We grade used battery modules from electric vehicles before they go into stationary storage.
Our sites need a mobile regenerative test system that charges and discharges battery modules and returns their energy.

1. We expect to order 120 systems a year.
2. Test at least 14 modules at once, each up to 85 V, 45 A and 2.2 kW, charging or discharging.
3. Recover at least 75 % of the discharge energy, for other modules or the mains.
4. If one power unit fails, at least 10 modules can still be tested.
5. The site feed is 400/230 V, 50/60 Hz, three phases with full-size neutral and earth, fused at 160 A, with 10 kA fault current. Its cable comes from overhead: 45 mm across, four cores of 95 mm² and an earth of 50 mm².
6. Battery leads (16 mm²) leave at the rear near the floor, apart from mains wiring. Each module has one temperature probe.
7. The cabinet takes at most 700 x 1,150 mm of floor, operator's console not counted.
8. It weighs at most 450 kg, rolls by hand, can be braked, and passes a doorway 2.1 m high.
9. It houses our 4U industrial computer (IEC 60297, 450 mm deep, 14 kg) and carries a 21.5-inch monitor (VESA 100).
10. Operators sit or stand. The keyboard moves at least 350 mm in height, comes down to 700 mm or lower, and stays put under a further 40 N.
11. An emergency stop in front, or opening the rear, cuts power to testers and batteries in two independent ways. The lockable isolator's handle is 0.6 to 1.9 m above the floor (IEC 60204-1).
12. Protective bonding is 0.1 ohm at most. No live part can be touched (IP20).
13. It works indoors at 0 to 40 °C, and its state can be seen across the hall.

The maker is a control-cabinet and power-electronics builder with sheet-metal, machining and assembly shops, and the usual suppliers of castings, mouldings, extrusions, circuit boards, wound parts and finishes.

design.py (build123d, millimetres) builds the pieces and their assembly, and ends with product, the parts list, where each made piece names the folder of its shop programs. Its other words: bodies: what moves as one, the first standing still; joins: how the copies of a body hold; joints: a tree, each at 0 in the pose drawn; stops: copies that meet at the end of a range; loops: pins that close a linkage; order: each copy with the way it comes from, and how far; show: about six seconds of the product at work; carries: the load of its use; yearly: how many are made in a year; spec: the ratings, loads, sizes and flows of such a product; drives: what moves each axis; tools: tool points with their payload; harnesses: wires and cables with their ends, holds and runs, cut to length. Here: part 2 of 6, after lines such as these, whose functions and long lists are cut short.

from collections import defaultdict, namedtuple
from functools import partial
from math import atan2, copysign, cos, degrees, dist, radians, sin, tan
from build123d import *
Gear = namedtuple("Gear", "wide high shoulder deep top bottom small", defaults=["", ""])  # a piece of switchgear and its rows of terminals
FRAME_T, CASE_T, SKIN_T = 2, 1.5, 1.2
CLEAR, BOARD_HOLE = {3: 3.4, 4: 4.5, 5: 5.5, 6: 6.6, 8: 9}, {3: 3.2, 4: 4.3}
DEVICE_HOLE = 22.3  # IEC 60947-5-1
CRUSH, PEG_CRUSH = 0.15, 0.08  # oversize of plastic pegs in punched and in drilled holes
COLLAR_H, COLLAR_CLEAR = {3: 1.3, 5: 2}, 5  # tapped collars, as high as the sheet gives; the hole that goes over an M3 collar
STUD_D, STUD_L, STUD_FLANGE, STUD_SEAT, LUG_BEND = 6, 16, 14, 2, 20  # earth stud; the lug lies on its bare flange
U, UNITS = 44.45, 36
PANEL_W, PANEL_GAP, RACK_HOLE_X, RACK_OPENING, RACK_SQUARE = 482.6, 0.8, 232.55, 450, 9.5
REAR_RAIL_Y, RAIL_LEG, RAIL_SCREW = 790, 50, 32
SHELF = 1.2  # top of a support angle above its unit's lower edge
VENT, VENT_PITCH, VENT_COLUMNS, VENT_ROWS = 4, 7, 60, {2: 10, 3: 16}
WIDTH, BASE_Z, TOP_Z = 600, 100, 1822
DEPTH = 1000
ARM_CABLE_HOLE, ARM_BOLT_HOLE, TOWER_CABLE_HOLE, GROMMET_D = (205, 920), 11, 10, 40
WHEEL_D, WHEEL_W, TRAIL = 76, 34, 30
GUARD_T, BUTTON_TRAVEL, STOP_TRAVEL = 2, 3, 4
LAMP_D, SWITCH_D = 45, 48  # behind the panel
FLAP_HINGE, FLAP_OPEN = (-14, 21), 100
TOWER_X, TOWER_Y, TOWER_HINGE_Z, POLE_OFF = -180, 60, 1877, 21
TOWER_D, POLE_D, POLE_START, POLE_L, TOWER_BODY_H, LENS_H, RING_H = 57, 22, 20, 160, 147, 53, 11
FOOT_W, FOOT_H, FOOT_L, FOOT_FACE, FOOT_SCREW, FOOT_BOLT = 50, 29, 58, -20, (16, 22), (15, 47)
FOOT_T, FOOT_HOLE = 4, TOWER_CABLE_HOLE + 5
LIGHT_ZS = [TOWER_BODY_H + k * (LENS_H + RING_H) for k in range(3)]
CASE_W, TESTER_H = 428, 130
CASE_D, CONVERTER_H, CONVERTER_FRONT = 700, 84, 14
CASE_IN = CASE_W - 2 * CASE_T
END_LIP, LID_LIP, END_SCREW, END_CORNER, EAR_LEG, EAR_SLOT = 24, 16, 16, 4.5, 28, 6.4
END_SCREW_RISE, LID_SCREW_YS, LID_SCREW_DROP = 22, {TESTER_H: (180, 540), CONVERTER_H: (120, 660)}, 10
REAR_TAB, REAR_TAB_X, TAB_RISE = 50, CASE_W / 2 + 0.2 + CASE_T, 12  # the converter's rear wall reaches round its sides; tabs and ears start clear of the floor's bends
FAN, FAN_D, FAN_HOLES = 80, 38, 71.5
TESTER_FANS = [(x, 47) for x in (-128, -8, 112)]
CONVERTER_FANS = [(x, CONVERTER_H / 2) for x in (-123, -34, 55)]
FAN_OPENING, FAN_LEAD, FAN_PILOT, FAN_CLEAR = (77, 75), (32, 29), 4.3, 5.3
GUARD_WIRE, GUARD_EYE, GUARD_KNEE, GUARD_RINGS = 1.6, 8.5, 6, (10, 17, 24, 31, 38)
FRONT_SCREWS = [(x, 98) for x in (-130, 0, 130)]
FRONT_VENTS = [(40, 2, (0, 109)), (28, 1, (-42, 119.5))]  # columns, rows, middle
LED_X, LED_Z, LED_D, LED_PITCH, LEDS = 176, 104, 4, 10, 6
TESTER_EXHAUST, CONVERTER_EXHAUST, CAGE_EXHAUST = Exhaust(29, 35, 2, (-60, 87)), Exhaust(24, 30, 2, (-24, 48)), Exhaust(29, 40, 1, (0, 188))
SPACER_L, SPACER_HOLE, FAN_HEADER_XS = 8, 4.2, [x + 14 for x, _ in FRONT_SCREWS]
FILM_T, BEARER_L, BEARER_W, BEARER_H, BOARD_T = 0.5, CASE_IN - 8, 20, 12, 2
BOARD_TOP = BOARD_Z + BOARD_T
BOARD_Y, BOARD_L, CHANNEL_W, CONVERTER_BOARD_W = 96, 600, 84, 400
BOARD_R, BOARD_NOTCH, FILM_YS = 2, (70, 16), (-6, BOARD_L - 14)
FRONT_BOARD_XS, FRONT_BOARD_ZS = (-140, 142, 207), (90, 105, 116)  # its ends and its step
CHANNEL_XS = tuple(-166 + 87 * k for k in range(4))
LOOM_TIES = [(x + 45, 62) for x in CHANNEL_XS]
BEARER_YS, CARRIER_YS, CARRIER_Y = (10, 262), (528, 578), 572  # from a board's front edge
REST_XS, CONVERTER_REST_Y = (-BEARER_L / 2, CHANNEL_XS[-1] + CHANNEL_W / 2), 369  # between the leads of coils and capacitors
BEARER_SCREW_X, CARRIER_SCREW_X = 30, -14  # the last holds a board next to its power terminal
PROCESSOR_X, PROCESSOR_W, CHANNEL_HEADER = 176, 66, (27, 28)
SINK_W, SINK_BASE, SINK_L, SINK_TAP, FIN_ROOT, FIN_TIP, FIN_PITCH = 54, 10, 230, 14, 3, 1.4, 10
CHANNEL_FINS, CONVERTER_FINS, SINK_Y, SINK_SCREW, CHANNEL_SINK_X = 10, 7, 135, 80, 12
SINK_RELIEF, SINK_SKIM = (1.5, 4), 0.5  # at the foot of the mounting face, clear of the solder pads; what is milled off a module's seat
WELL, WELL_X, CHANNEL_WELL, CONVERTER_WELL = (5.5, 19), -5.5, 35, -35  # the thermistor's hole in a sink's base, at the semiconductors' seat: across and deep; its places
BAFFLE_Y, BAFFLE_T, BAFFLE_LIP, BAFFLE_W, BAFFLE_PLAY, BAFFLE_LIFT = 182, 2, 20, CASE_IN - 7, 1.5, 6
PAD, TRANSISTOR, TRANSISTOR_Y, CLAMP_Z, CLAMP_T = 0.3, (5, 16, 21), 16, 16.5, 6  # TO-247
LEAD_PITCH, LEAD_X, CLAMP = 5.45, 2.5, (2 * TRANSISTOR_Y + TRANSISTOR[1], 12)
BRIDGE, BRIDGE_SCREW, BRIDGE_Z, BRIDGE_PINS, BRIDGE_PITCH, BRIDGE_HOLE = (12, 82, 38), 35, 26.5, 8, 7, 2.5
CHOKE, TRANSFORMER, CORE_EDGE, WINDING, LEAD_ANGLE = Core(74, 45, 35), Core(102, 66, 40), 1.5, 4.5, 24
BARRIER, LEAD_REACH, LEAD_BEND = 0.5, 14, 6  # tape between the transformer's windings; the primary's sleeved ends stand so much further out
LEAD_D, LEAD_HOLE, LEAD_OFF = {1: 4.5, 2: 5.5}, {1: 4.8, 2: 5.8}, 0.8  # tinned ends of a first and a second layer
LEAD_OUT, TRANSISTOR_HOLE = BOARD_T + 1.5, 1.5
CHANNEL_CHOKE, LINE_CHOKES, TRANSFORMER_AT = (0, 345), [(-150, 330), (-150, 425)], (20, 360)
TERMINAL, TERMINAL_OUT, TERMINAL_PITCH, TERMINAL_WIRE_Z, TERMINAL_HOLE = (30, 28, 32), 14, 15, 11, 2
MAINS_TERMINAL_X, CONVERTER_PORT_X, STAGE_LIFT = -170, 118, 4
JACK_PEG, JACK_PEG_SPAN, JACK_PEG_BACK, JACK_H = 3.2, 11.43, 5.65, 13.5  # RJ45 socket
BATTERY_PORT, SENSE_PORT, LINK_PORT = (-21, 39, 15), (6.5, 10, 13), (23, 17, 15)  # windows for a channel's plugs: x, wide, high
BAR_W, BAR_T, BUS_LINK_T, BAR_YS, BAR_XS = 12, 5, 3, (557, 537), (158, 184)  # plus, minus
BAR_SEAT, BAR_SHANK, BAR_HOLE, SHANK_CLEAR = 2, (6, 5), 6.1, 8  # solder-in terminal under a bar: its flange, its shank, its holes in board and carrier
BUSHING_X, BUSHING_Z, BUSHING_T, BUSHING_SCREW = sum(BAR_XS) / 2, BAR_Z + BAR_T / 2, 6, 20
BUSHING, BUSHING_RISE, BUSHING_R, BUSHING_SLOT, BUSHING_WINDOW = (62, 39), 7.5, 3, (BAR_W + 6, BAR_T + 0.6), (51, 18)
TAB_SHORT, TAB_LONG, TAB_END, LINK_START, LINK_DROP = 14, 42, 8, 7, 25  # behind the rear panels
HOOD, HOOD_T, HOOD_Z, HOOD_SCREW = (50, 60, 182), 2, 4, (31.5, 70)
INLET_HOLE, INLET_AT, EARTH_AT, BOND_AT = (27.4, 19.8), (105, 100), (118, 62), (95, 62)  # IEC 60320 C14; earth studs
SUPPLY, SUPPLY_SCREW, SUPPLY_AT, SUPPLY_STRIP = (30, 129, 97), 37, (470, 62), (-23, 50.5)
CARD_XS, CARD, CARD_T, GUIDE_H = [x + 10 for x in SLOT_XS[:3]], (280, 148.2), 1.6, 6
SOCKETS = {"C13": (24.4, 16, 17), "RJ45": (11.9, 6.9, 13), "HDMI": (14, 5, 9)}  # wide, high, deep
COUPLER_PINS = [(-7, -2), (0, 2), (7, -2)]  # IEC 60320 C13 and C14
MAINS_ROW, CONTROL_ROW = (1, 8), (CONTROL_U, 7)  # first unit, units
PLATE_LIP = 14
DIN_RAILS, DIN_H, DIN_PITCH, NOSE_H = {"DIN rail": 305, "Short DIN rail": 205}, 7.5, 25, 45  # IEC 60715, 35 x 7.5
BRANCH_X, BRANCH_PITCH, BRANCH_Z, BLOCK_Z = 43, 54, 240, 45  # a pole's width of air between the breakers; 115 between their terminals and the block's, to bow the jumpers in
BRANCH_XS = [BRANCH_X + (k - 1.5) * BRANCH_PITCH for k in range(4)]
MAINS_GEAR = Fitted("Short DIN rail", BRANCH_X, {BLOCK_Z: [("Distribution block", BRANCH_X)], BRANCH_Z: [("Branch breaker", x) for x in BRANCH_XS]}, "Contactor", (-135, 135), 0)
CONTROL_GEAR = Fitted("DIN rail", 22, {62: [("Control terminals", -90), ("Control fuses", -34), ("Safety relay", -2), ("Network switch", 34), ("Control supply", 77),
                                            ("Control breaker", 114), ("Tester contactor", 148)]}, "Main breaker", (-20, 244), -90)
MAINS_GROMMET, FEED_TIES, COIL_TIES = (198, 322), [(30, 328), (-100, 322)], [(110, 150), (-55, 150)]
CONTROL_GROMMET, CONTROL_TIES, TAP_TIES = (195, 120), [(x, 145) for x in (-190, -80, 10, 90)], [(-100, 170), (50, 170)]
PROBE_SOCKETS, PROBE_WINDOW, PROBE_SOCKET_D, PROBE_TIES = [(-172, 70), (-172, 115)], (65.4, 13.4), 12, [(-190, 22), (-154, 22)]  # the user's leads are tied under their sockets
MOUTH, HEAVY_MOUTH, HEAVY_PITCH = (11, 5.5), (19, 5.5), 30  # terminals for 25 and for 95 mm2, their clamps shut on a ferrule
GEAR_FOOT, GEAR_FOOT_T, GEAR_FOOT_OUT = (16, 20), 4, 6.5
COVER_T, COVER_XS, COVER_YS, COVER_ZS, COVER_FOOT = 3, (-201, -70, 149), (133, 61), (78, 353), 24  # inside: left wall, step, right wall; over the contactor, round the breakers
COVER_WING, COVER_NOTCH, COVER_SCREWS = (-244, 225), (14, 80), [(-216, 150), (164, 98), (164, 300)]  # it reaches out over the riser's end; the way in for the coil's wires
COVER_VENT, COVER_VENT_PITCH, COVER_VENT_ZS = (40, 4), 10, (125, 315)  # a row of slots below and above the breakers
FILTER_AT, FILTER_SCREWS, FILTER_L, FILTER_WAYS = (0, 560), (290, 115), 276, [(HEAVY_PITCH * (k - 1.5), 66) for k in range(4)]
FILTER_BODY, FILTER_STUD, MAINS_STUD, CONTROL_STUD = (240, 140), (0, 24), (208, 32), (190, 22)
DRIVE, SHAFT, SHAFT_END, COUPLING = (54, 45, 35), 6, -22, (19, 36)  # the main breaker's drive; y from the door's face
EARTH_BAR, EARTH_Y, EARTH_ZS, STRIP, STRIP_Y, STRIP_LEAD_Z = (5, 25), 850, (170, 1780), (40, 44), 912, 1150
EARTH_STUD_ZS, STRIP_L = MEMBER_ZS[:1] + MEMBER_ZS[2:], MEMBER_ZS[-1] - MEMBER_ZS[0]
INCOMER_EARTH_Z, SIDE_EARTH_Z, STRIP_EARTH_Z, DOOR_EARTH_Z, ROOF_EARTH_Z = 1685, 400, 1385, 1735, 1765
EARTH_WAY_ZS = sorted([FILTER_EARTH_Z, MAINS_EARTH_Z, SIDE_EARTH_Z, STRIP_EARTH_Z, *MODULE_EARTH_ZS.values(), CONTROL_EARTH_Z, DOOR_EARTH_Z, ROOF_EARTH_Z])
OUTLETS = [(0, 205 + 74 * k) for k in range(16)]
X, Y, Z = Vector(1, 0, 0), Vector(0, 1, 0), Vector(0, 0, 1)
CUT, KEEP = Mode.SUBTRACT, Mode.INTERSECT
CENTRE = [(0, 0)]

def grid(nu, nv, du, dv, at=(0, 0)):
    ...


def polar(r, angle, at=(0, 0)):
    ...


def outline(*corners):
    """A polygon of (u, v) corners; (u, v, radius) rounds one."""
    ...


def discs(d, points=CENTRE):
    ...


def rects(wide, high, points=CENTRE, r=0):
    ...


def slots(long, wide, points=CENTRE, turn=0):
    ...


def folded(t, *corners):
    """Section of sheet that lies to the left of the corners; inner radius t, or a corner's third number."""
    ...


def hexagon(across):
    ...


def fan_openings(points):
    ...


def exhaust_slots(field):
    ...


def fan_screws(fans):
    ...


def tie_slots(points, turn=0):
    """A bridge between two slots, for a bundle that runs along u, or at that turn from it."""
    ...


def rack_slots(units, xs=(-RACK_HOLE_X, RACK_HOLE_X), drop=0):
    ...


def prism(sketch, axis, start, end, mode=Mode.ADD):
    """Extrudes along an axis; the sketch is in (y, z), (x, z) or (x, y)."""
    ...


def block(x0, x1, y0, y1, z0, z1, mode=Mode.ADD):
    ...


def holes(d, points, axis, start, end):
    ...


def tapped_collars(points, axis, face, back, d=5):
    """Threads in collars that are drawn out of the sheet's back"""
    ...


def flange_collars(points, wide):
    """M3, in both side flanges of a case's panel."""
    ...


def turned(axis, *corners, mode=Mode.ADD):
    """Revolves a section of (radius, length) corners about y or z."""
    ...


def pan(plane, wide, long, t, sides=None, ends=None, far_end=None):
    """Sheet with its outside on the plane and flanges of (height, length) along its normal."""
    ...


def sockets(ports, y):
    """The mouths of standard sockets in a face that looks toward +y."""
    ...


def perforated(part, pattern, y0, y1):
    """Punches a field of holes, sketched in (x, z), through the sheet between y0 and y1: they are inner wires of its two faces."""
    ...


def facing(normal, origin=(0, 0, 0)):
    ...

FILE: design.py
def make_castor_fork():
    """Origin on the swivel's axis at the plate's top; the wheel trails toward +x, the brake pedal is at +y."""
    axle, inner = (TRAIL, WHEEL_D / 2 - BASE_Z), WHEEL_W / 2 + 3
    with BuildPart() as fork:
        turned("z", (6.05, -11), (35, -11, 4), (36, -26), (30, -38), (27, -38), (32, -26), (31, -19), (6.05, -19))
        prism(outline((-12, -39), (40, -39), (40, -20), (12, -20)), "y", -40, 40, CUT)
        leg = outline((-24, -17), (26, -17), (TRAIL + 15, axle[1] - 11, 10), (TRAIL - 12, axle[1] - 13, 10), (-20, -36))
        prism(leg, "y", inner, inner + 4)
        prism(leg, "y", -inner - 4, -inner)
        prism(discs(10, [axle]), "y", -inner - 4, inner + 4)
        prism(Pos(*axle) * hexagon(14), "y", -inner - 10, -inner - 4)
        rocker = Pos(*axle) * Rot(Z=24)
        prism(rocker * outline((-50, 1), (-50, -3), (-14, -14, 8), (14, -14, 8), (52, -3), (52, 1), (14, 11, 8), (-14, 11, 8)), "y", inner + 4, inner + 7)
        prism(rocker * rects(20, 3, [(-40, -1), (42, -1)]), "y", inner + 6, inner + 28)
        prism(Pos(*axle) * hexagon(14), "y", inner + 7, inner + 13)
    return fork.part


def make_castor_wheel():
    r, half = WHEEL_D / 2, WHEEL_W / 2
    side = [(5.05, half + 2.8), (11, half + 2.8), (13, half - 4), (26, half - 4), (28, half), (r, half, 6)]
    with BuildPart() as wheel:
        turned("y", *side, *[(c[0], -c[1], *c[2:]) for c in side[::-1]])
    return wheel.part


# ======== Controls and signal tower ========

DEVICE_WAYS = grid(2, 2, 8, 8)


def make_power_lamp():
    with BuildPart() as lamp:
        turned("y", (0, LAMP_D), (10, LAMP_D), (10, 18), (11, 18), (11, 0), (17, 0), (16, -7, 2), (11.5, -7), (11.5, -3), (0, -3))  # 22 mm device
        holes(3, DEVICE_WAYS, "y", LAMP_D - 8, LAMP_D)
    return lamp.part


def make_lamp_lens():
    with BuildPart() as lens:
        turned("y", (0, -3), (11.5, -3), (11.5, -12, 4), (0, -12))
    return lens.part


def switch_body(travel):
    """A 22 mm device with the room in which its plunger's collar travels."""
    with BuildPart() as body:
        turned("y", (0, SWITCH_D), (10, SWITCH_D), (10, 18), (11, 18), (11, 0), (14.5, 0), (14.5, -6), (4.05, -6), (4.05, 2), (7, 2), (7, 4 + travel), (0, 4 + travel))
        holes(3, DEVICE_WAYS, "y", SWITCH_D - 8, SWITCH_D)
    return body.part


def make_button_body():
    return switch_body(BUTTON_TRAVEL)


def make_stop_body():
    return switch_body(STOP_TRAVEL)


def make_button():
    under = -6.5 - BUTTON_TRAVEL
    with BuildPart() as button:
        turned("y", (0, 4), (6, 4), (6, 2), (4, 2), (4, under), (11, under), (11, under - 4, 2), (0, under - 4))
    return button.part


def make_button_guard():
    with BuildPart() as guard:
        turned("y", (DEVICE_HOLE / 2, 0), (22.5, 0), (22.5, -10, 1.5), (18, -10), (18, -GUARD_T), (DEVICE_HOLE / 2, -GUARD_T))
        for side in (-1, 1):
            prism(rects(17, 6, [(-8.5, FLAP_HINGE[1])], 2), "x", side * 5.2, side * 8)
        prism(discs(2, [FLAP_HINGE]), "x", -6, 6)
    return guard.part


def make_button_flap():
    with BuildPart() as flap:
        turned("y", (0, -19), (17.5, -19, 3), (17.5, -10), (16, -10), (16, -17.5), (0, -17.5))
        prism(rects(5, 7, [(FLAP_HINGE[0], FLAP_HINGE[1] - 1)], 2), "x", -5, 5)
        block(-4, 4, -12, -10, -26, -16.5)
        holes(2.1, [FLAP_HINGE], "x", -5, 5)
    return flap.part


def make_stop_mushroom():
    under = -8 - STOP_TRAVEL
    with BuildPart() as mushroom:
        turned("y", (0, 4), (6, 4), (6, 2), (4, 2), (4, under), (13, under), (13, -20), (20.5, -22), (20.5, -32, 4), (10, -34), (9, -33), (0, -33))
    return mushroom.part


def make_stop_guard():
    with BuildPart() as guard:
        turned("y", (DEVICE_HOLE / 2, 0), (35, 0), (38, -36), (35, -36), (32, -GUARD_T), (DEVICE_HOLE / 2, -GUARD_T))
        prism(outline((-24, 0), (24, 0), (23, -36, 8), (-23, -36, 8)), "z", -40, 40, KEEP)
    return guard.part


def make_tower_foot():
    with BuildPart() as foot:
        prism(folded(FOOT_T, (0, FOOT_H), (0, 0), (FOOT_L, 0)), "x", -FOOT_W / 2, FOOT_W / 2)
        holes(CLEAR[5], grid(2, 1, 2 * FOOT_SCREW[0], 0, (0, FOOT_SCREW[1])), "y", 0, FOOT_T)
        holes(CLEAR[5], grid(2, 1, 2 * FOOT_BOLT[0], 0, (0, FOOT_BOLT[1])), "z", 0, FOOT_T)
        holes(FOOT_HOLE, [(0, -FOOT_FACE)], "z", 0, FOOT_T)
    return foot.part


TOWER_SCREWS = grid(2, 1, 2 * FOOT_SCREW[0], 0, (0, TOP_Z + FOOT_SCREW[1] - TOWER_HINGE_Z))
TOWER_HALF, TOWER_CORE = -FOOT_FACE - FOOT_T, TOWER_D - 20


def make_tower_hinge():
    with BuildPart() as hinge:
        prism(outline((-22, -40), (22, -40), (22, -27), (32, -25, 4), (33, -4), (-18, -4), (-12, -22), (-12, -27), (-22, -27)), "y", -TOWER_HALF, TOWER_HALF)
        prism(discs(12), "y", -TOWER_HALF, TOWER_HALF)
        holes(31, CENTRE, "y", -12.1, 12.1)
        prism(discs(6), "y", -13, 13)
        holes(5, TOWER_SCREWS, "y", -TOWER_HALF, 10 - TOWER_HALF)
    return hinge.part


def make_tower_pole():
    with BuildPart() as pole:
        prism(discs(30), "y", -12, 12)
        prism(discs(POLE_D + 4, [(POLE_OFF, 0)]), "z", -4, POLE_START + 20)
        prism(discs(POLE_D, [(POLE_OFF, 0)]), "z", POLE_START, POLE_START + POLE_L)
        holes(POLE_D - 3, [(POLE_OFF, 0)], "z", POLE_START, POLE_START + POLE_L)
        holes(6.1, CENTRE, "y", -12, 12)
    return pole.part


def make_tower_body():
    r, top = TOWER_D / 2, LIGHT_ZS[-1] + LENS_H + RING_H + 1
    with BuildPart() as body:
        turned("z", (0, 0), (r - 8, 0), (r, 10, 4), (r, top, 4), (0, top))
        for z in LIGHT_ZS:
            prism(discs(TOWER_D) - discs(TOWER_CORE), "z", z, z + LENS_H, CUT)
    return body.part


def make_tower_light():
    return ring(TOWER_CORE, TOWER_D - 1, LENS_H)


# ======== Mains and control gear ========

SWITCHGEAR = {"Main breaker": Gear(120, 185, 60, 68, "N L3 L2 L1", "N L3 L2 L1", "N L3 L2 L1"),
              "Contactor": Gear(120, 150, 56, 128, "N L3 L2 L1", "N L3 L2 L1", "A1 A2 21 22"),
              "Distribution block": Gear(180, 70, 44, 50, "N_1 L_1 N_2 L_2 N_3 L_3 N_4 L_4", "L1 L2 L3 N"),
              "Branch breaker": Gear(36, 90, 44, 68, "N L", "N L"),
              "Control breaker": Gear(18, 86, 44, 68, "N L", "N L"),
              "Tester contactor": Gear(45, 58, 60, 73, "1 3 5", "2 4 6", "A1 A2 21 22"),
              "Safety relay": Gear(22.5, 99, 85, 112, "A1 A2 S12 S22 S34", "33 34 41 42", "13 14 23 24"),
              "Control supply": Gear(40, 125, 105, 110, "+ -", "PE N L"),
              "Network switch": Gear(30, 115, 70, 70, "+ -"),
              "Control fuses": Gear(33, 66, 42, 62, "P F1 F2 F3"),
              "Control terminals": Gear(78, 66, 42, 44, "P1 P2 P3 P4 P5 P6 P7 M1 M2 M3 M4 M5 M6 M7 M8")}
SWITCH_PORTS = grid(1, 5, 0, 16)


def din_slots(rail):
    return grid(2 * ((DIN_RAILS[rail] - DIN_PITCH) // (2 * DIN_PITCH)) + 1, 1, DIN_PITCH, 0)


def din_screws(fitted):
    return [(fitted.middle + din_slots(fitted.rail)[k][0], z) for k in (0, -1) for z in fitted.rows]


def feet(name):
    return [(side * HEAVY_PITCH, side * (SWITCHGEAR[name].high / 2 + GEAR_FOOT_OUT)) for side in (-1, 1)]


def foot_screws(fitted):
    return [polar(v, 90 - fitted.turn, polar(u, -fitted.turn, fitted.at)) for u, v in feet(fitted.unit)]


def gear_plate(units, fitted, ties, way_through):
    high = units * U
    with BuildPart() as plate:
        pan(facing(-Y, (0, FRAME_T, high / 2)), PANEL_W, high - PANEL_GAP, FRAME_T, ends=(PLATE_LIP, CASE_W))
        prism(rack_slots(units), "y", 0, FRAME_T, CUT)
        prism(tie_slots(ties), "y", 0, FRAME_T, CUT)
        tapped_collars(din_screws(fitted) + foot_screws(fitted), "y", FRAME_T, 0)
        holes(GROMMET_D, [way_through], "y", 0, FRAME_T)
    return plate.part


def make_mains_plate():
    with BuildPart() as plate:
        add(gear_plate(MAINS_ROW[1], MAINS_GEAR, FEED_TIES + COIL_TIES, MAINS_GROMMET))
        tapped_collars(COVER_SCREWS, "y", FRAME_T, 0)
    return plate.part


def make_control_plate():
    with BuildPart() as plate:
        add(gear_plate(CONTROL_ROW[1], CONTROL_GEAR, CONTROL_TIES + TAP_TIES, CONTROL_GROMMET))
        prism(rects(*PROBE_WINDOW, PROBE_SOCKETS), "y", 0, FRAME_T, CUT)
        prism(tie_slots(PROBE_TIES, 90), "y", 0, FRAME_T, CUT)
    return plate.part


def make_mains_cover():
    """Shuts the contactor and the branch wiring off from the battery leads. Each breaker's nose stands in a window of its own, which keeps it in its place on the rail."""
    (left, step, right), (deep, shallow), (low, high), (wing_x, wing_z) = COVER_XS, COVER_YS, COVER_ZS, COVER_WING
    t, bend = COVER_T, 2 * COVER_T
    section = folded(t, (left - COVER_FOOT, FRAME_T), (left, FRAME_T), (left, deep), (step, deep), (step, shallow), (right, shallow), (right, FRAME_T), (right + COVER_FOOT, FRAME_T))
    with BuildPart() as cover:
        prism(section, "z", low + bend, high - bend)
        block(wing_x, left + t, 0, deep + t, wing_z - bend, high, CUT)
        block(wing_x, left + t, deep, deep + t, wing_z, high - bend)
        for x0, x1, y in ((left + t, step - t, deep), (step + bend, right - t, shallow)):
            prism(folded(t, (FRAME_T + 1, high - t), (y, high - t), (y, high - 2 * bend)), "x", x0, x1)
        prism(folded(t, (deep, low + 2 * bend), (deep, low + t), (shallow, low + t)), "x", left + t, step - t)
        prism(rects(2 * COVER_NOTCH[0], COVER_NOTCH[1], [(0, COIL_TIES[0][1])]), "x", right, right + COVER_FOOT, CUT)
        prism(rects(SWITCHGEAR["Branch breaker"].wide + 2, NOSE_H + 2, [(x, BRANCH_Z) for x in BRANCH_XS], 1), "y", shallow, shallow + t, CUT)
        for count, x, y in ((19, BRANCH_X, shallow), (11, MAINS_GEAR.at[0], deep)):
            prism(slots(*COVER_VENT, [p for z in COVER_VENT_ZS for p in grid(count, 1, COVER_VENT_PITCH, 0, (x, z))], 90), "y", y, y + t, CUT)
        holes(CLEAR[6], COVER_SCREWS, "y", FRAME_T, FRAME_T + t)
    return cover.part


def make_probe_socket():
    """Origin on the plate's face; a 16-pole plug of 3.81 pitch goes in from either side."""
    wide, high = PROBE_WINDOW[0] - 0.4, PROBE_WINDOW[1] - 0.4
    with BuildPart() as socket:
        prism(rects(wide + 6, high + 5, r=1), "y", 0, 2)
        prism(rects(wide, high), "y", -PROBE_SOCKET_D, PROBE_SOCKET_D)
        prism(outline((-wide / 2 - 0.8, -FRAME_T), (wide / 2 + 0.8, -FRAME_T), (wide / 2, -8), (-wide / 2, -8)), "z", -4, 4)
        for side in (-1, 1):
            prism(rects(wide - 3, high - 5), "y", side * (PROBE_SOCKET_D - 6), side * PROBE_SOCKET_D, CUT)
    return socket.part


def earth_holes(heights):
    return [(0, z - EARTH_ZS[0]) for z in heights]


def make_earth_bar():
    thick, wide = EARTH_BAR
    with BuildPart() as bar:
        block(-thick, 0, -wide / 2, wide / 2, 0, EARTH_ZS[1] - EARTH_ZS[0])
        holes(CLEAR[STUD_D], earth_holes(EARTH_STUD_ZS), "x", -thick, 0)
        holes(6, earth_holes(EARTH_WAY_ZS), "x", -thick, 0)
        holes(8, earth_holes([INCOMER_EARTH_Z]), "x", -thick, 0)
    return bar.part


def make_socket_strip():
    """Origin on its lower screw."""
    deep, wide = STRIP
    with BuildPart() as strip:
        block(-deep, 0, -wide / 2, wide / 2, 20, STRIP_L - 20)
        prism(rects(wide - 10, STRIP_L + 20, [(0, STRIP_L / 2)], 4), "x", -FRAME_T, 0)
        holes(CLEAR[5], [(0, 0), (0, STRIP_L)], "x", -FRAME_T, 0)
        across, high, sunk = SOCKETS["C13"]
        prism(rects(across + 5, high + 5, OUTLETS, 3), "x", -deep, sunk - deep, CUT)
        prism(rects(across - 1, high - 1, OUTLETS, 2), "x", -deep, sunk - deep)
        prism(rects(2.4, 4.6, [(y + u, z + v) for y, z in OUTLETS for u, v in COUPLER_PINS]), "x", -deep, sunk - deep, CUT)
    return strip.part


def make_din_rail(name):
    half = [(DIN_H, 17.5), (DIN_H - 1, 17.5), (DIN_H - 1, 13.5), (0, 13.5)]
    with BuildPart() as rail:
        prism(outline(*half, *[(y, -z) for y, z in half[::-1]], (DIN_H, -12.5), (1, -12.5), (1, 12.5), (DIN_H, 12.5)), "x", -DIN_RAILS[name] / 2, DIN_RAILS[name] / 2)
        prism(slots(15, 5.3, din_slots(name)), "y", 0, 1, CUT)
    return rail.part


def mouths(unit, row):
    """Where the wires of a row enter; the small terminals lie on top, next to the rail."""
    labels = getattr(unit, row).split()
    y, z = 8 if row == "small" else unit.shoulder - 22, unit.high / (-2 if row == "bottom" else 2)
    return {label: ((k + 0.5) * unit.wide / len(labels) - unit.wide / 2, y, z) for k, label in enumerate(labels)}


def make_switchgear(name):
    """Origin on the rail's lips, with a DIN foot, or on the plate, with a foot at two opposite corners. A mouth for each wire."""
    unit, screwed = SWITCHGEAR[name], name in (MAINS_GEAR.unit, CONTROL_GEAR.unit)
    half, nose = unit.wide / 2, 50 if screwed else NOSE_H / 2
    with BuildPart() as device:
        block(-half, half, 0 if screwed else -5, unit.shoulder, -unit.high / 2, unit.high / 2)
        block(-half, half, 0, unit.deep, -nose, nose)
        if screwed:
            prism(rects(*GEAR_FOOT, feet(name), 3), "y", 0, GEAR_FOOT_T)
            holes(CLEAR[5], feet(name), "y", 0, GEAR_FOOT_T)
        else:
            foot = outline((0, 17.65), (-1.2, 17.65), (-1.2, 16.5), (-5, 17.65), (-5, -17.65), (-1.2, -16.5), (-1.2, -17.65), (0, -17.65))
            prism(foot, "x", -half, half, CUT)
        for row in ("top", "bottom", "small"):
            if ways := list(mouths(unit, row).values()):
                pitch, z = unit.wide / len(ways), ways[0][2]
                wide, high = (5, 5) if row == "small" else HEAVY_MOUTH if pitch >= HEAVY_PITCH else MOUTH
                size = min(pitch - 1.5, wide)
                prism(rects(size, min(size, high), [way[:2] for way in ways]), "z", z, z - copysign(12, z), CUT)
                if row != "small" and name != "Main breaker":
                    holes(0.6 * size, [(x, z - copysign(7, z)) for x, _, _ in ways], "y", unit.shoulder - 6, unit.shoulder)
        if name == "Main breaker":
            prism(rects(*DRIVE[:2], r=4), "y", unit.deep, unit.deep + DRIVE[2])
            prism(rects(SHAFT, SHAFT), "y", unit.deep, DEPTH + SHAFT_END - REAR_RAIL_Y - FRAME_T)
        elif "breaker" in name:
            block(3 - half, half - 3, unit.deep, unit.deep + 9, 2, 10)
        if "switch" in name:
            sockets([("RJ45", at) for at in SWITCH_PORTS], unit.deep)
    return device.part


def make_isolator_plate():
    with BuildPart() as plate:
        prism(rects(66, 66, r=8), "y", 0, 12)
        prism(discs(22), "y", -18, 0)  # 22 mm device
        holes(COUPLING[0] + 0.1, CENTRE, "y", -18, 12)
    return plate.part


def make_isolator_handle():
    """Its slot meets the breaker's square shaft as the door shuts, and its grip takes three padlocks."""
    across, long = COUPLING
    with BuildPart() as handle:
        turned("y", (0, -long), (across / 2, -long), (across / 2, 12), (28, 12), (28, 18, 2), (0, 18))
        prism(rects(14, 60, r=5), "y", 16, 30)
        holes(7, grid(1, 3, 0, 16, (24, 0)), "x", -7, 7)
        prism(rects(SHAFT + 8, SHAFT + 0.2), "y", -long, SHAFT_END + 3, CUT)
        prism(outline((-long, -SHAFT), (-long, SHAFT), (2 * SHAFT - long, 0)), "x", -across, across, CUT)
    return handle.part


def make_mains_filter():
    with BuildPart() as unit:
        prism(rects(FILTER_SCREWS[0] + 20, FILTER_BODY[1]), "z", 0, 2)
        prism(rects(*FILTER_BODY, r=3), "z", 2, 135)
        add(facing(X, (FILTER_BODY[0] / 2, *FILTER_STUD)) * make_earth_stud())
        prism(rects(FILTER_L, 4 * HEAVY_PITCH), "z", 48, 105)
        for end in (-1, 1):
            prism(rects(*HEAVY_MOUTH, FILTER_WAYS), "x", end * (FILTER_L / 2 - 14), end * FILTER_L / 2, CUT)
        holes(CLEAR[5], grid(2, 2, *FILTER_SCREWS), "z", 0, 2)
    return unit.part


# ======== Cases of tester and converter ========

BOARD_HOLES = [(BEARER_SCREW_X, y) for y in BEARER_YS] + [(CARRIER_SCREW_X, CARRIER_Y)]
CHANNEL_SCREWS = [(x + u, v) for x in CHANNEL_XS for u, v in BOARD_HOLES]
PROCESSOR_SCREWS = [(PROCESSOR_X, y) for y in BEARER_YS]
CONVERTER_SCREWS = [(x + u, v) for x in (CHANNEL_XS[0], CHANNEL_XS[-1]) for u, v in BOARD_HOLES]
BAR_SCREWS = [(x, y) for x in CHANNEL_XS for y in BAR_YS]
TAB_SCREWS = [(x, BAR_YS[1]) for x in BAR_XS]
BUSHING_SLOTS, BUSHING_TAPS, BUSHING_SCREWS = [(x - BUSHING_X, 0) for x in BAR_XS], [(0, BUSHING_SCREW)], [(BUSHING_X, BUSHING_Z + BUSHING_SCREW)]
HOOD_SCREWS = grid(2, 1, 2 * HOOD_SCREW[0], 0, (BUSHING_X, HOOD_Z + HOOD_SCREW[1]))
SUPPLY_SCREWS = grid(2, 1, 2 * SUPPLY_SCREW, 0, SUPPLY_AT)
CONVERTER_SINK_XS = [x + SINK_W / 2 for x, _ in CONVERTER_FANS]
CARRIER_HOLES = [(x + CARRIER_SCREW_X, 0) for x in CHANNEL_XS]
CARRIER_WELLS = [(x, y - CARRIER_Y) for x, y in BAR_SCREWS + TAB_SCREWS]
CARRIER_EDGES = [y - CARRIER_Y for y in CARRIER_YS]
BEARER_HOLES = [(x + BEARER_SCREW_X, 0) for x in CHANNEL_XS] + [(PROCESSOR_X, 0)]
SINK_FEET = grid(1, 2, 0, 2 * SINK_SCREW, (-SINK_BASE / 2, 0))
CLAMP_TAPS, BRIDGE_TAPS = [(0, CLAMP_Z)], grid(2, 1, 2 * BRIDGE_SCREW, 0, (0, BRIDGE_Z))


def end_screws(y):
    return [(y, END_SCREW_RISE), (y, TESTER_H - END_SCREW_RISE)]


def lid_screws(high):
    return [(y, high - LID_SCREW_DROP) for y in LID_SCREW_YS[high]]


def case_tray(front, high, board_screws, panel_screws=()):
    long, middle = CASE_D - front - 4 * CASE_T, (CASE_D + front) / 2
    with BuildPart() as tray:
        pan(facing(Z, (0, middle, 0)), CASE_W, long, CASE_T, sides=(high, long))
        holes(CLEAR[3], [*panel_screws, *lid_screws(high)], "x", -CASE_W, CASE_W)
        tapped_collars([(x, BOARD_Y + y) for x, y in board_screws], "z", 0, CASE_T, 3)
    return tray.part


def case_lid(front, high):
    long = CASE_D - front - 4 * CASE_T
    with BuildPart() as lid:
        pan(facing(-Z, (0, (CASE_D + front) / 2, high)), CASE_IN, long, CASE_T, sides=(LID_LIP, long - 2 * END_LIP))
        flange_collars(lid_screws(high), CASE_IN)
    return lid.part


def case_end(inward, high, lips=True):
    """A front or rear panel, its face at y = 0; its flanges lie inside tray and lid."""
    tall = high - 2 * CASE_T
    with BuildPart() as end:
        pan(facing(inward, (0, 0, high / 2)), CASE_IN, tall if lips else high, CASE_T, sides=(END_LIP, tall - 2 * END_CORNER), ends=(LID_LIP, CASE_IN - 2 * END_CORNER) if lips else None)
    return end.part


def rear_openings(y, windows, exhaust):
    """For the boards' plugs, the bars and the air, in a rear wall whose face is at y."""
    for x, wide, tall in windows:
        prism(rects(wide, tall, [(x, BOARD_TOP + tall / 2 - 0.5)]), "y", y - CASE_T, y, CUT)
    prism(rects(*BUSHING_WINDOW, [(BUSHING_X, BUSHING_Z)]), "y", y - CASE_T, y, CUT)
    holes(CLEAR[3], BUSHING_SCREWS, "y", y - CASE_T, y)
    prism(exhaust_slots(exhaust), "y", y - CASE_T, y, CUT)


def make_tester_tray():
    with BuildPart() as tray:
        add(case_tray(0, TESTER_H, CHANNEL_SCREWS + PROCESSOR_SCREWS, end_screws(END_SCREW) + end_screws(CASE_D - END_SCREW)))
        holes(CLEAR[3], SUPPLY_SCREWS, "x", 0, CASE_W)
        prism(tie_slots(LOOM_TIES), "z", 0, CASE_T, CUT)
    return tray.part


def make_tester_lid():
    return case_lid(0, TESTER_H)


def make_air_baffle():
    """Hangs from the lid and shuts the lanes beside and over the heat sinks, so that the three fans feed all four alike"""
    top, foot, sink_top = TESTER_H - CASE_T, BOARD_TOP + BAFFLE_LIFT, BOARD_TOP + sink_section(CHANNEL_FINS)[0][1]
    with BuildPart() as baffle:
        prism(folded(BAFFLE_T, (BAFFLE_LIP, top), (0, top), (0, foot)), "x", -BAFFLE_W / 2, BAFFLE_W / 2)
        for x in CHANNEL_XS:
            block(x + CHANNEL_SINK_X - SINK_W - BAFFLE_PLAY, x + CHANNEL_SINK_X + BAFFLE_PLAY, 0, BAFFLE_T, foot, sink_top + BAFFLE_PLAY, CUT)
    return baffle.part


def make_tester_front():
    vents = [p for columns, rows, middle in FRONT_VENTS for p in grid(columns, rows, VENT_PITCH, VENT_PITCH, middle)]
    with BuildPart() as front:
        add(case_end(Y, TESTER_H))
        flange_collars(end_screws(END_SCREW), CASE_IN)
        prism(fan_openings(TESTER_FANS), "y", 0, CASE_T, CUT)
        holes(FAN_CLEAR, fan_screws(TESTER_FANS), "y", 0, CASE_T)
        holes(CLEAR[3], FRONT_SCREWS, "y", 0, CASE_T)
        holes(LED_D, grid(LEDS, 1, LED_PITCH, 0, (LED_X, LED_Z)), "y", 0, CASE_T)
    return perforated(front.part, rects(VENT, VENT, vents), 0, CASE_T)


def make_tester_rear():
    with BuildPart() as rear:
        add(case_end(-Y, TESTER_H))
        rear_openings(0, [(x + at, *size) for x in CHANNEL_XS for at, *size in (BATTERY_PORT, SENSE_PORT, LINK_PORT)], TESTER_EXHAUST)
        flange_collars(end_screws(-END_SCREW), CASE_IN)
        prism(rects(*INLET_HOLE, [INLET_AT]), "y", -CASE_T, 0, CUT)
        tapped_collars(HOOD_SCREWS, "y", 0, -CASE_T, 3)
    return rear.part


def make_tester_ear():
    """Alike above and below its middle, so that it serves on either side."""
    with BuildPart() as ear:
        prism(folded(FRAME_T, (0, EAR_LEG), (0, 0), ((PANEL_W - CASE_W) / 2, 0)), "z", -TESTER_H / 2, TESTER_H / 2)
        prism(rack_slots(3, [RACK_HOLE_X - CASE_W / 2], 1.5 * U), "y", 0, FRAME_T, CUT)
        prism(slots(EAR_SLOT, CLEAR[3], [(y, z - TESTER_H / 2) for y, z in end_screws(END_SCREW)], 90), "x", 0, FRAME_T, CUT)
    return ear.part


def make_converter_tray():
    """Floor, sides, ears and rear wall are one blank. The lid's rear screws also hold the rear wall's tabs on the sides."""
    half, lip, ear = CASE_IN / 2 - END_CORNER, CONVERTER_H - CASE_T, FRAME_T - CASE_T
    with BuildPart() as tray:
        prism(folded(CASE_T, (CASE_IN / 2, CONVERTER_FRONT + EAR_LEG), (CASE_IN / 2, ear), (PANEL_W / 2, ear)), "z", TAB_RISE, CONVERTER_H)
        prism(folded(CASE_T, (REAR_TAB_X, CASE_D - REAR_TAB), (REAR_TAB_X, CASE_D), (half, CASE_D)), "z", TAB_RISE, lip - 2 * CASE_T)
        mirror(about=Plane.YZ)
        prism(folded(CASE_T, (CASE_D - 2 * END_CORNER, 0), (CASE_D, 0), (CASE_D, lip), (CASE_D - LID_LIP, lip)), "x", -half, half)
        add(case_tray(CONVERTER_FRONT, CONVERTER_H, CONVERTER_SCREWS))
        holes(CLEAR[3], lid_screws(CONVERTER_H), "x", -REAR_TAB_X, REAR_TAB_X)
        prism(rack_slots(2, drop=SHELF), "y", 0, FRAME_T, CUT)
        rear_openings(CASE_D, [(MAINS_TERMINAL_X, TERMINAL[0] + 1, TERMINAL[2] + 1 + STAGE_LIFT), (CONVERTER_PORT_X, *LINK_PORT[1:])], CONVERTER_EXHAUST)
    return tray.part


def make_converter_lid():
    return case_lid(CONVERTER_FRONT, CONVERTER_H)


def make_converter_front():
    with BuildPart() as front:
        add(case_end(Y, CONVERTER_H, lips=False))
        prism(fan_openings(CONVERTER_FANS), "y", 0, CASE_T, CUT)
        holes(FAN_CLEAR, fan_screws(CONVERTER_FANS), "y", 0, CASE_T)
    return front.part


def make_fan_frame():
    with BuildPart() as frame:
        prism(rects(FAN, FAN, r=4), "y", 0, FAN_D)
        holes(FAN - 3, CENTRE, "y", 0, FAN_D)
        prism(rects(FAN - 2, 4), "y", FAN_D - 4, FAN_D)
        prism(rects(4, FAN - 2), "y", FAN_D - 4, FAN_D)
        turned("y", (0, FAN_D), (18, FAN_D), (18, FAN_D - 4), (15, FAN_D - 4), (15, 8), (0, 8))
        holes(FAN_PILOT, fan_screws(CENTRE), "y", 0, FAN_D)
    return frame.part


def make_fan_rotor():
    blade = Rot(Z=42) * rects(32, 1.4)
    with BuildPart() as rotor:
        for k in range(7):
            extrude(Rot(Y=360 * k / 7) * Pos(0, 18, 13) * blade, amount=25)
        prism(discs(FAN - 5), "y", 0, FAN_D, KEEP)
        turned("y", (0, 3), (18, 3, 3), (18, FAN_D - 5), (0, FAN_D - 5))
        holes(30.2, CENTRE, "y", 7.9, FAN_D)
    return rotor.part

def make_fan_guard():
    """Wire rings, welded on two struts that are bent to a V and end in eyes."""
    reach, side = FAN_HOLES / 2 - 2, GUARD_WIRE * sin(radians(45))
    strut = folded(GUARD_WIRE, (-reach, reach - side), (-GUARD_KNEE, GUARD_KNEE - side), (GUARD_KNEE, GUARD_KNEE - side), (reach, reach - side))
    with BuildPart() as guard:
        prism(discs(GUARD_EYE, fan_screws(CENTRE)), "y", -GUARD_WIRE, 0)
        for turn in (0, 180):
            prism(Rot(Z=turn) * strut, "y", -GUARD_WIRE, 0)
        revolve(discs(1.2, [(r, -GUARD_WIRE - 0.3) for r in GUARD_RINGS]), Axis.Y)
        holes(FAN_CLEAR, fan_screws(CENTRE), "y", -GUARD_WIRE, 0)
    return guard.part


def make_light_pipe():
    """The walls between its lamps stand on the front board."""
    with BuildPart() as pipe:
        prism(rects(LEDS * LED_PITCH - 4, 6), "y", CASE_T, CASE_T + 5)
        prism(rects(2, 6, grid(LEDS - 1, 1, LED_PITCH, 0)), "y", CASE_T, CASE_T + SPACER_L)
        prism(discs(LED_D + CRUSH, grid(LEDS, 1, LED_PITCH, 0)), "y", -0.8, CASE_T)
    return pipe.part


# ======== Inside tester and converter ========

def make_insulating_film():
    with BuildPart() as film:
        block(-BEARER_L / 2, BEARER_L / 2, *FILM_YS, 0, FILM_T)
        holes(COLLAR_CLEAR, CHANNEL_SCREWS + PROCESSOR_SCREWS, "z", 0, FILM_T)
    return film.part


def make_board_bearer():
    with BuildPart() as bearer:
        prism(rects(BEARER_L, BEARER_W), "z", 0, BEARER_H)
        holes(COLLAR_CLEAR, BEARER_HOLES, "z", 0, BEARER_H)
    return bearer.part


def make_coil_rest():
    """Carries the boards under their chokes and the transformer."""
    with BuildPart() as rest:
        block(*REST_XS, -BEARER_H / 2, BEARER_H / 2, 0, BEARER_H)
    return rest.part


def make_bar_carrier():
    with BuildPart() as carrier:
        block(-BEARER_L / 2, BEARER_L / 2, *CARRIER_EDGES, 0, BEARER_H)
        holes(COLLAR_CLEAR, CARRIER_HOLES, "z", 0, BEARER_H)
        holes(SHANK_CLEAR, CARRIER_WELLS, "z", 0, BEARER_H)
    return carrier.part


def sink_screws(x):
    return grid(1, 2, 0, 2 * SINK_SCREW, (x - SINK_BASE / 2, SINK_Y))


def transistor_leads(side):
    return grid(1, 3, 0, LEAD_PITCH, (CHANNEL_SINK_X + PAD + LEAD_X, SINK_Y + side * TRANSISTOR_Y))


def bridge_pins(x, y=SINK_Y):
    return grid(1, BRIDGE_PINS, 0, BRIDGE_PITCH, (x + BRIDGE[0] / 2, y))


def terminal_pins(x, y=BOARD_L):
    return [pin for pole in grid(2, 1, TERMINAL_PITCH, 0, (x, y - 7)) for pin in grid(2, 2, 5, 6, pole)]


def jack_pegs(x):
    return grid(2, 1, JACK_PEG_SPAN, 0, (x, BOARD_L - JACK_PEG_BACK))


def build(layers):
    """How thick so many layers lie on a core, with the barrier between them."""
    return layers * WINDING + (layers - 1) * BARRIER


def coil_leads(core, layer=1, at=(0, 0)):
    """The first layer ends toward -x, the second toward +x."""
    reach = core.outside / 2 + build(layer) - WINDING + LEAD_OFF + LEAD_D[layer] / 2 + LEAD_REACH * (core == TRANSFORMER and layer == 1)
    return sorted((polar(reach, 180 * layer + end * LEAD_ANGLE, at) for end in (-1, 1)), key=lambda p: p[1])


def make_channel_board():
    """Input fuse, half bridge, choke, shunt, and a fuse and a relay in each battery pole: 200 V bus to 0-100 V, 50 A and 2.5 kW either way."""
    with BuildPart() as board:
        prism(rects(CHANNEL_W, BOARD_L, [(0, BOARD_L / 2)], BOARD_R), "z", 0, BOARD_T)
        holes(BOARD_HOLE[3], BOARD_HOLES, "z", 0, BOARD_T)
        holes(BOARD_HOLE[4], sink_screws(CHANNEL_SINK_X), "z", 0, BOARD_T)
        holes(BAR_HOLE, [(0, y) for y in BAR_YS], "z", 0, BOARD_T)
        holes(TRANSISTOR_HOLE, transistor_leads(-1) + transistor_leads(1), "z", 0, BOARD_T)
        holes(JACK_PEG, jack_pegs(LINK_PORT[0]), "z", 0, BOARD_T)
        holes(LEAD_HOLE[1], coil_leads(CHOKE, at=CHANNEL_CHOKE), "z", 0, BOARD_T)
    return board.part


def make_converter_board():
    """Grid bridge, 400 V link and resonant double bridge: 230 V, 48 A to an isolated 200 V bus, either way."""
    with BuildPart() as board:
        prism(rects(CONVERTER_BOARD_W, BOARD_L, [(0, BOARD_L / 2)], BOARD_R), "z", 0, BOARD_T)
        prism(rects(*BOARD_NOTCH, [(BUSHING_X, BOARD_L)], BOARD_R), "z", 0, BOARD_T, CUT)
        holes(BOARD_HOLE[3], CONVERTER_SCREWS, "z", 0, BOARD_T)
        holes(BOARD_HOLE[4], [p for x in CONVERTER_SINK_XS for p in sink_screws(x)], "z", 0, BOARD_T)
        holes(BAR_HOLE, TAB_SCREWS, "z", 0, BOARD_T)
        holes(BRIDGE_HOLE, [p for x in CONVERTER_SINK_XS for p in bridge_pins(x)], "z", 0, BOARD_T)
        holes(JACK_PEG, jack_pegs(CONVERTER_PORT_X), "z", 0, BOARD_T)
        holes(TERMINAL_HOLE, terminal_pins(MAINS_TERMINAL_X), "z", 0, BOARD_T)
        for core, layer, at in [(CHOKE, 1, at) for at in LINE_CHOKES] + [(TRANSFORMER, layer, TRANSFORMER_AT) for layer in (1, 2)]:
            holes(LEAD_HOLE[layer], coil_leads(core, layer, at), "z", 0, BOARD_T)
    return board.part


def make_processor_board():
    long = sum(BEARER_YS)
    with BuildPart() as board:
        prism(rects(PROCESSOR_W, long, [(0, long / 2)], BOARD_R), "z", 0, BOARD_T)
        holes(BOARD_HOLE[3], [(0, y) for y in BEARER_YS], "z", 0, BOARD_T)
    return board.part


def make_front_board():
    """Feeds the three fans and carries the six state lamps."""
    (left, step, right), (low, narrow, high) = FRONT_BOARD_XS, FRONT_BOARD_ZS
    with BuildPart() as board:
        prism(outline((left, low), (right, low), (right, high), (step, high), (step, narrow, BOARD_R), (left, narrow)), "z", 0, CARD_T)
        holes(SPACER_HOLE, FRONT_SCREWS, "z", 0, CARD_T)
    return board.part


def make_board_spacer():
    with BuildPart() as spacer:
        turned("y", (1.5, 0), (3, 0), (3, SPACER_L), (2.05, SPACER_L), (2.05, SPACER_L + 1.4), (1.5, SPACER_L + 1.4))
    return spacer.part


def sink_section(fins):
    """The mounting face is at x = 0; the fins lie level and taper toward -x, the outer two on their inner side only."""
    taper, (back, rise) = (FIN_ROOT - FIN_TIP) / 2, SINK_RELIEF
    corners = [(0, (fins - 1) * FIN_PITCH + FIN_ROOT), (0, rise), (-back, rise), (-back, 0), (-SINK_W, 0)]
    for k in range(fins - 1):
        low, high = k * FIN_PITCH + FIN_ROOT, (k + 1) * FIN_PITCH
        corners += [(-SINK_W, low - taper), (-SINK_BASE, low), (-SINK_BASE, high), (-SINK_W, high + taper)]
    return corners + [(-SINK_W, corners[0][1])]


def heat_sink(fins, taps, well):
    """The board's thermistor stands in the well, bedded in thermal paste."""
    with BuildPart() as sink:
        prism(outline(*sink_section(fins)), "y", -SINK_L / 2, SINK_L / 2)
        holes(4, SINK_FEET, "z", 0, SINK_TAP)
        holes(4, taps, "x", -SINK_BASE, 0)
        holes(WELL[0], [(WELL_X, well)], "z", 0, WELL[1])
    return sink.part


def make_channel_sink():
    return heat_sink(CHANNEL_FINS, CLAMP_TAPS, CHANNEL_WELL)


def make_converter_sink():
    return heat_sink(CONVERTER_FINS, BRIDGE_TAPS, CONVERTER_WELL)


def make_thermal_pad():
    with BuildPart() as pad:
        prism(rects(64, 32), "x", 0, PAD)
        holes(CLEAR[4], CENTRE, "x", 0, PAD)
    return pad.part


def make_transistor():
    with BuildPart() as transistor:
        prism(rects(*TRANSISTOR[1:]), "x", 0, TRANSISTOR[0])
        prism(rects(0.6, 1.2, grid(1, 3, 0, LEAD_PITCH, (LEAD_X, 0))), "z", -CLAMP_Z - LEAD_OUT, 0)
    return transistor.part


def make_clamp_bar():
    with BuildPart() as bar:
        prism(rects(*CLAMP), "x", 0, CLAMP_T)
        holes(CLEAR[4], CENTRE, "x", 0, CLAMP_T)
    return bar.part


def make_bridge_module():
    ears = grid(2, 1, 2 * BRIDGE_SCREW, 0)
    with BuildPart() as module:
        prism(rects(*BRIDGE[1:], r=4), "x", 0, 4)
        prism(rects(2 * BRIDGE_SCREW - 12, BRIDGE[2]), "x", 4, BRIDGE[0])
        prism(discs(BRIDGE_HOLE - 0.3, bridge_pins(0, 0)), "z", -BRIDGE_Z - LEAD_OUT, 0)
        holes(CLEAR[4], ears, "x", 0, 4)
    return module.part


def core_section(core, more=0):
    """The die chamfers the core's edges; what is wound over them is round."""
    with BuildSketch() as section:
        with Locations(((core.outside + core.inside) / 4, 0)):
            Rectangle((core.outside - core.inside) / 2 + 2 * more, core.high + 2 * more)
        fillet(section.vertices(), CORE_EDGE + more) if more else chamfer(section.vertices(), CORE_EDGE)
    return section.sketch


def ring_core(core):
    with BuildPart() as ring_part:
        revolve(Plane.XZ * core_section(core), Axis.Z)
    return ring_part.part


def layer_of_turns(core, layer):
    """The room that the turns fill, and the gap between the first and the last."""
    revolve(Plane.YZ * (core_section(core, build(layer)) - core_section(core, build(layer) - WINDING)), Axis.Z)
    prism(rects(6, core.high - 6), "x", (-1) ** layer * (core.outside / 2 - 1), (-1) ** layer * core.outside, CUT)


def tinned_ends(core, layer):
    """Of a coil's outermost layer: straight down into the board."""
    prism(discs(LEAD_D[layer], coil_leads(core, layer)), "z", -core.high / 2 - build(layer) - LEAD_OUT, 0)


def primary_ends(d, below=0, mode=Mode.ADD):
    """They leave between the secondary's turns, and their pads lie 7.5 mm clear of it."""
    core = TRANSFORMER
    for x, y in coil_leads(core):
        out = Vector(x, y).normalized()
        start = out * (core.outside + WINDING) / 2
        with BuildLine(mode=Mode.PRIVATE) as path:
            FilletPolyline(start, (x, y, 0), (x, y, -core.high / 2 - build(2) - below), radius=LEAD_BEND)
        sweep(Plane(start, z_dir=out) * discs(d), path.wire(), mode=mode)


def make_choke_core():
    return ring_core(CHOKE)


def make_choke_winding():
    with BuildPart() as turns:
        layer_of_turns(CHOKE, 1)
        tinned_ends(CHOKE, 1)
    return turns.part


def make_transformer_core():
    return ring_core(TRANSFORMER)


def make_primary_winding():
    with BuildPart() as turns:
        layer_of_turns(TRANSFORMER, 1)
        primary_ends(LEAD_D[1], LEAD_OUT)
    return turns.part


def make_transformer_barrier():
    """Reinforced insulation between mains and batteries: tape all over the primary, and round its ends down to the board."""
    with BuildPart() as tape:
        revolve(Plane.YZ * core_section(TRANSFORMER, WINDING + BARRIER), Axis.Z)
        primary_ends(LEAD_D[1] + 2 * BARRIER)
        revolve(Plane.YZ * core_section(TRANSFORMER, WINDING), Axis.Z, mode=CUT)
        primary_ends(LEAD_D[1], LEAD_OUT, CUT)
    return tape.part


def make_secondary_winding():
    with BuildPart() as turns:
        layer_of_turns(TRANSFORMER, 2)
        tinned_ends(TRANSFORMER, 2)
        primary_ends(LEAD_D[1] + 2 * BARRIER, mode=CUT)
    return turns.part


def make_power_terminal():
    """Origin at the board's rear edge; its mouths, and the slots that open their springs, look out through the rear panel."""
    wide, deep, high = TERMINAL
    with BuildPart() as terminal:
        block(-wide / 2, wide / 2, TERMINAL_OUT - deep, TERMINAL_OUT, 0, high)
        prism(discs(TERMINAL_HOLE - 0.3, terminal_pins(0, 0)), "z", -LEAD_OUT, 0)
        prism(rects(8, 10, grid(2, 1, TERMINAL_PITCH, 0, (0, TERMINAL_WIRE_Z))), "y", 0, TERMINAL_OUT, CUT)
        prism(rects(7, 4, grid(2, 1, TERMINAL_PITCH, 0, (0, high - 8))), "y", 4, TERMINAL_OUT, CUT)
    return terminal.part


def make_bar_terminal():
    """Origin on the board's top. The screw draws the bar onto its flange, metal on metal."""
    across, long = BAR_SHANK
    with BuildPart() as terminal:
        turned("z", (2, -long), (across / 2, -long), (across / 2, 0), (BAR_W / 2, 0), (BAR_W / 2, BAR_SEAT), (2, BAR_SEAT))
    return terminal.part


def bus_bar(pole):
    """Lies across the four channel boards and leaves by the rear panel; y counts from the boards' front edge."""
    x, y, half, start = BAR_XS[pole], BAR_YS[pole], BAR_W / 2, CHANNEL_XS[0] - TAB_END
    tab = CASE_D - BOARD_Y + TAB_LONG
    with BuildPart() as bar:
        prism(outline((start, y - half), (x + half, y - half, half), (x + half, tab + TAB_END), (x - half, tab + TAB_END), (x - half, y + half, BAR_T), (start, y + half)), "z", 0, BAR_T)
        holes(CLEAR[4], [(at, y) for at in CHANNEL_XS], "z", 0, BAR_T)
        holes(5, [(x, tab)], "z", 0, BAR_T)
    return bar.part


def make_plus_bar():
    return bus_bar(0)


def make_minus_bar():
    return bus_bar(1)


def make_converter_bar():
    tab = CASE_D - BOARD_Y - BAR_YS[1] + TAB_SHORT
    with BuildPart() as bar:
        block(-BAR_W / 2, BAR_W / 2, -TAB_END, tab + TAB_END, 0, BAR_T)
        holes(CLEAR[4], CENTRE, "z", 0, BAR_T)
        holes(5, [(0, tab)], "z", 0, BAR_T)
    return bar.part


def make_bus_link():
    rise = 3 * U
    with BuildPart() as link:
        prism(folded(BUS_LINK_T, (LINK_START, rise), (LINK_DROP, rise), (LINK_DROP, 0), (TAB_LONG + TAB_END, 0)), "x", -BAR_W / 2, BAR_W / 2)
        holes(CLEAR[5], [(0, TAB_SHORT), (0, TAB_LONG)], "z", 0, rise + BUS_LINK_T)
    return link.part


def make_bar_bushing():
    with BuildPart() as bushing:
        prism(rects(*BUSHING, [(0, BUSHING_RISE)], BUSHING_R), "y", -BUSHING_T, 0)
        prism(slots(*BUSHING_SLOT, BUSHING_SLOTS), "y", -BUSHING_T, 0, CUT)
        holes(3, BUSHING_TAPS, "y", -BUSHING_T, 0)
    return bushing.part


def make_link_guard():
    wide, deep, high = HOOD
    wall, foot = wide / 2, HOOD_SCREW[0] + 5
    with BuildPart() as guard:
        pan(facing(-Y, (0, deep, high / 2)), wide, high, HOOD_T, sides=(deep - 3 * HOOD_T, high - 6 * HOOD_T), ends=(deep - 1, wide - 6 * HOOD_T))
        ear = folded(HOOD_T, (foot, HOOD_T), (wall, HOOD_T), (wall, 4 * HOOD_T))
        prism(ear, "z", HOOD_SCREW[1] - 15, HOOD_SCREW[1] + 15)
        mirror(guard.part, Plane.YZ)
        holes(CLEAR[3], grid(2, 1, 2 * HOOD_SCREW[0], 0, (0, HOOD_SCREW[1])), "y", 0, HOOD_T)
    return guard.part
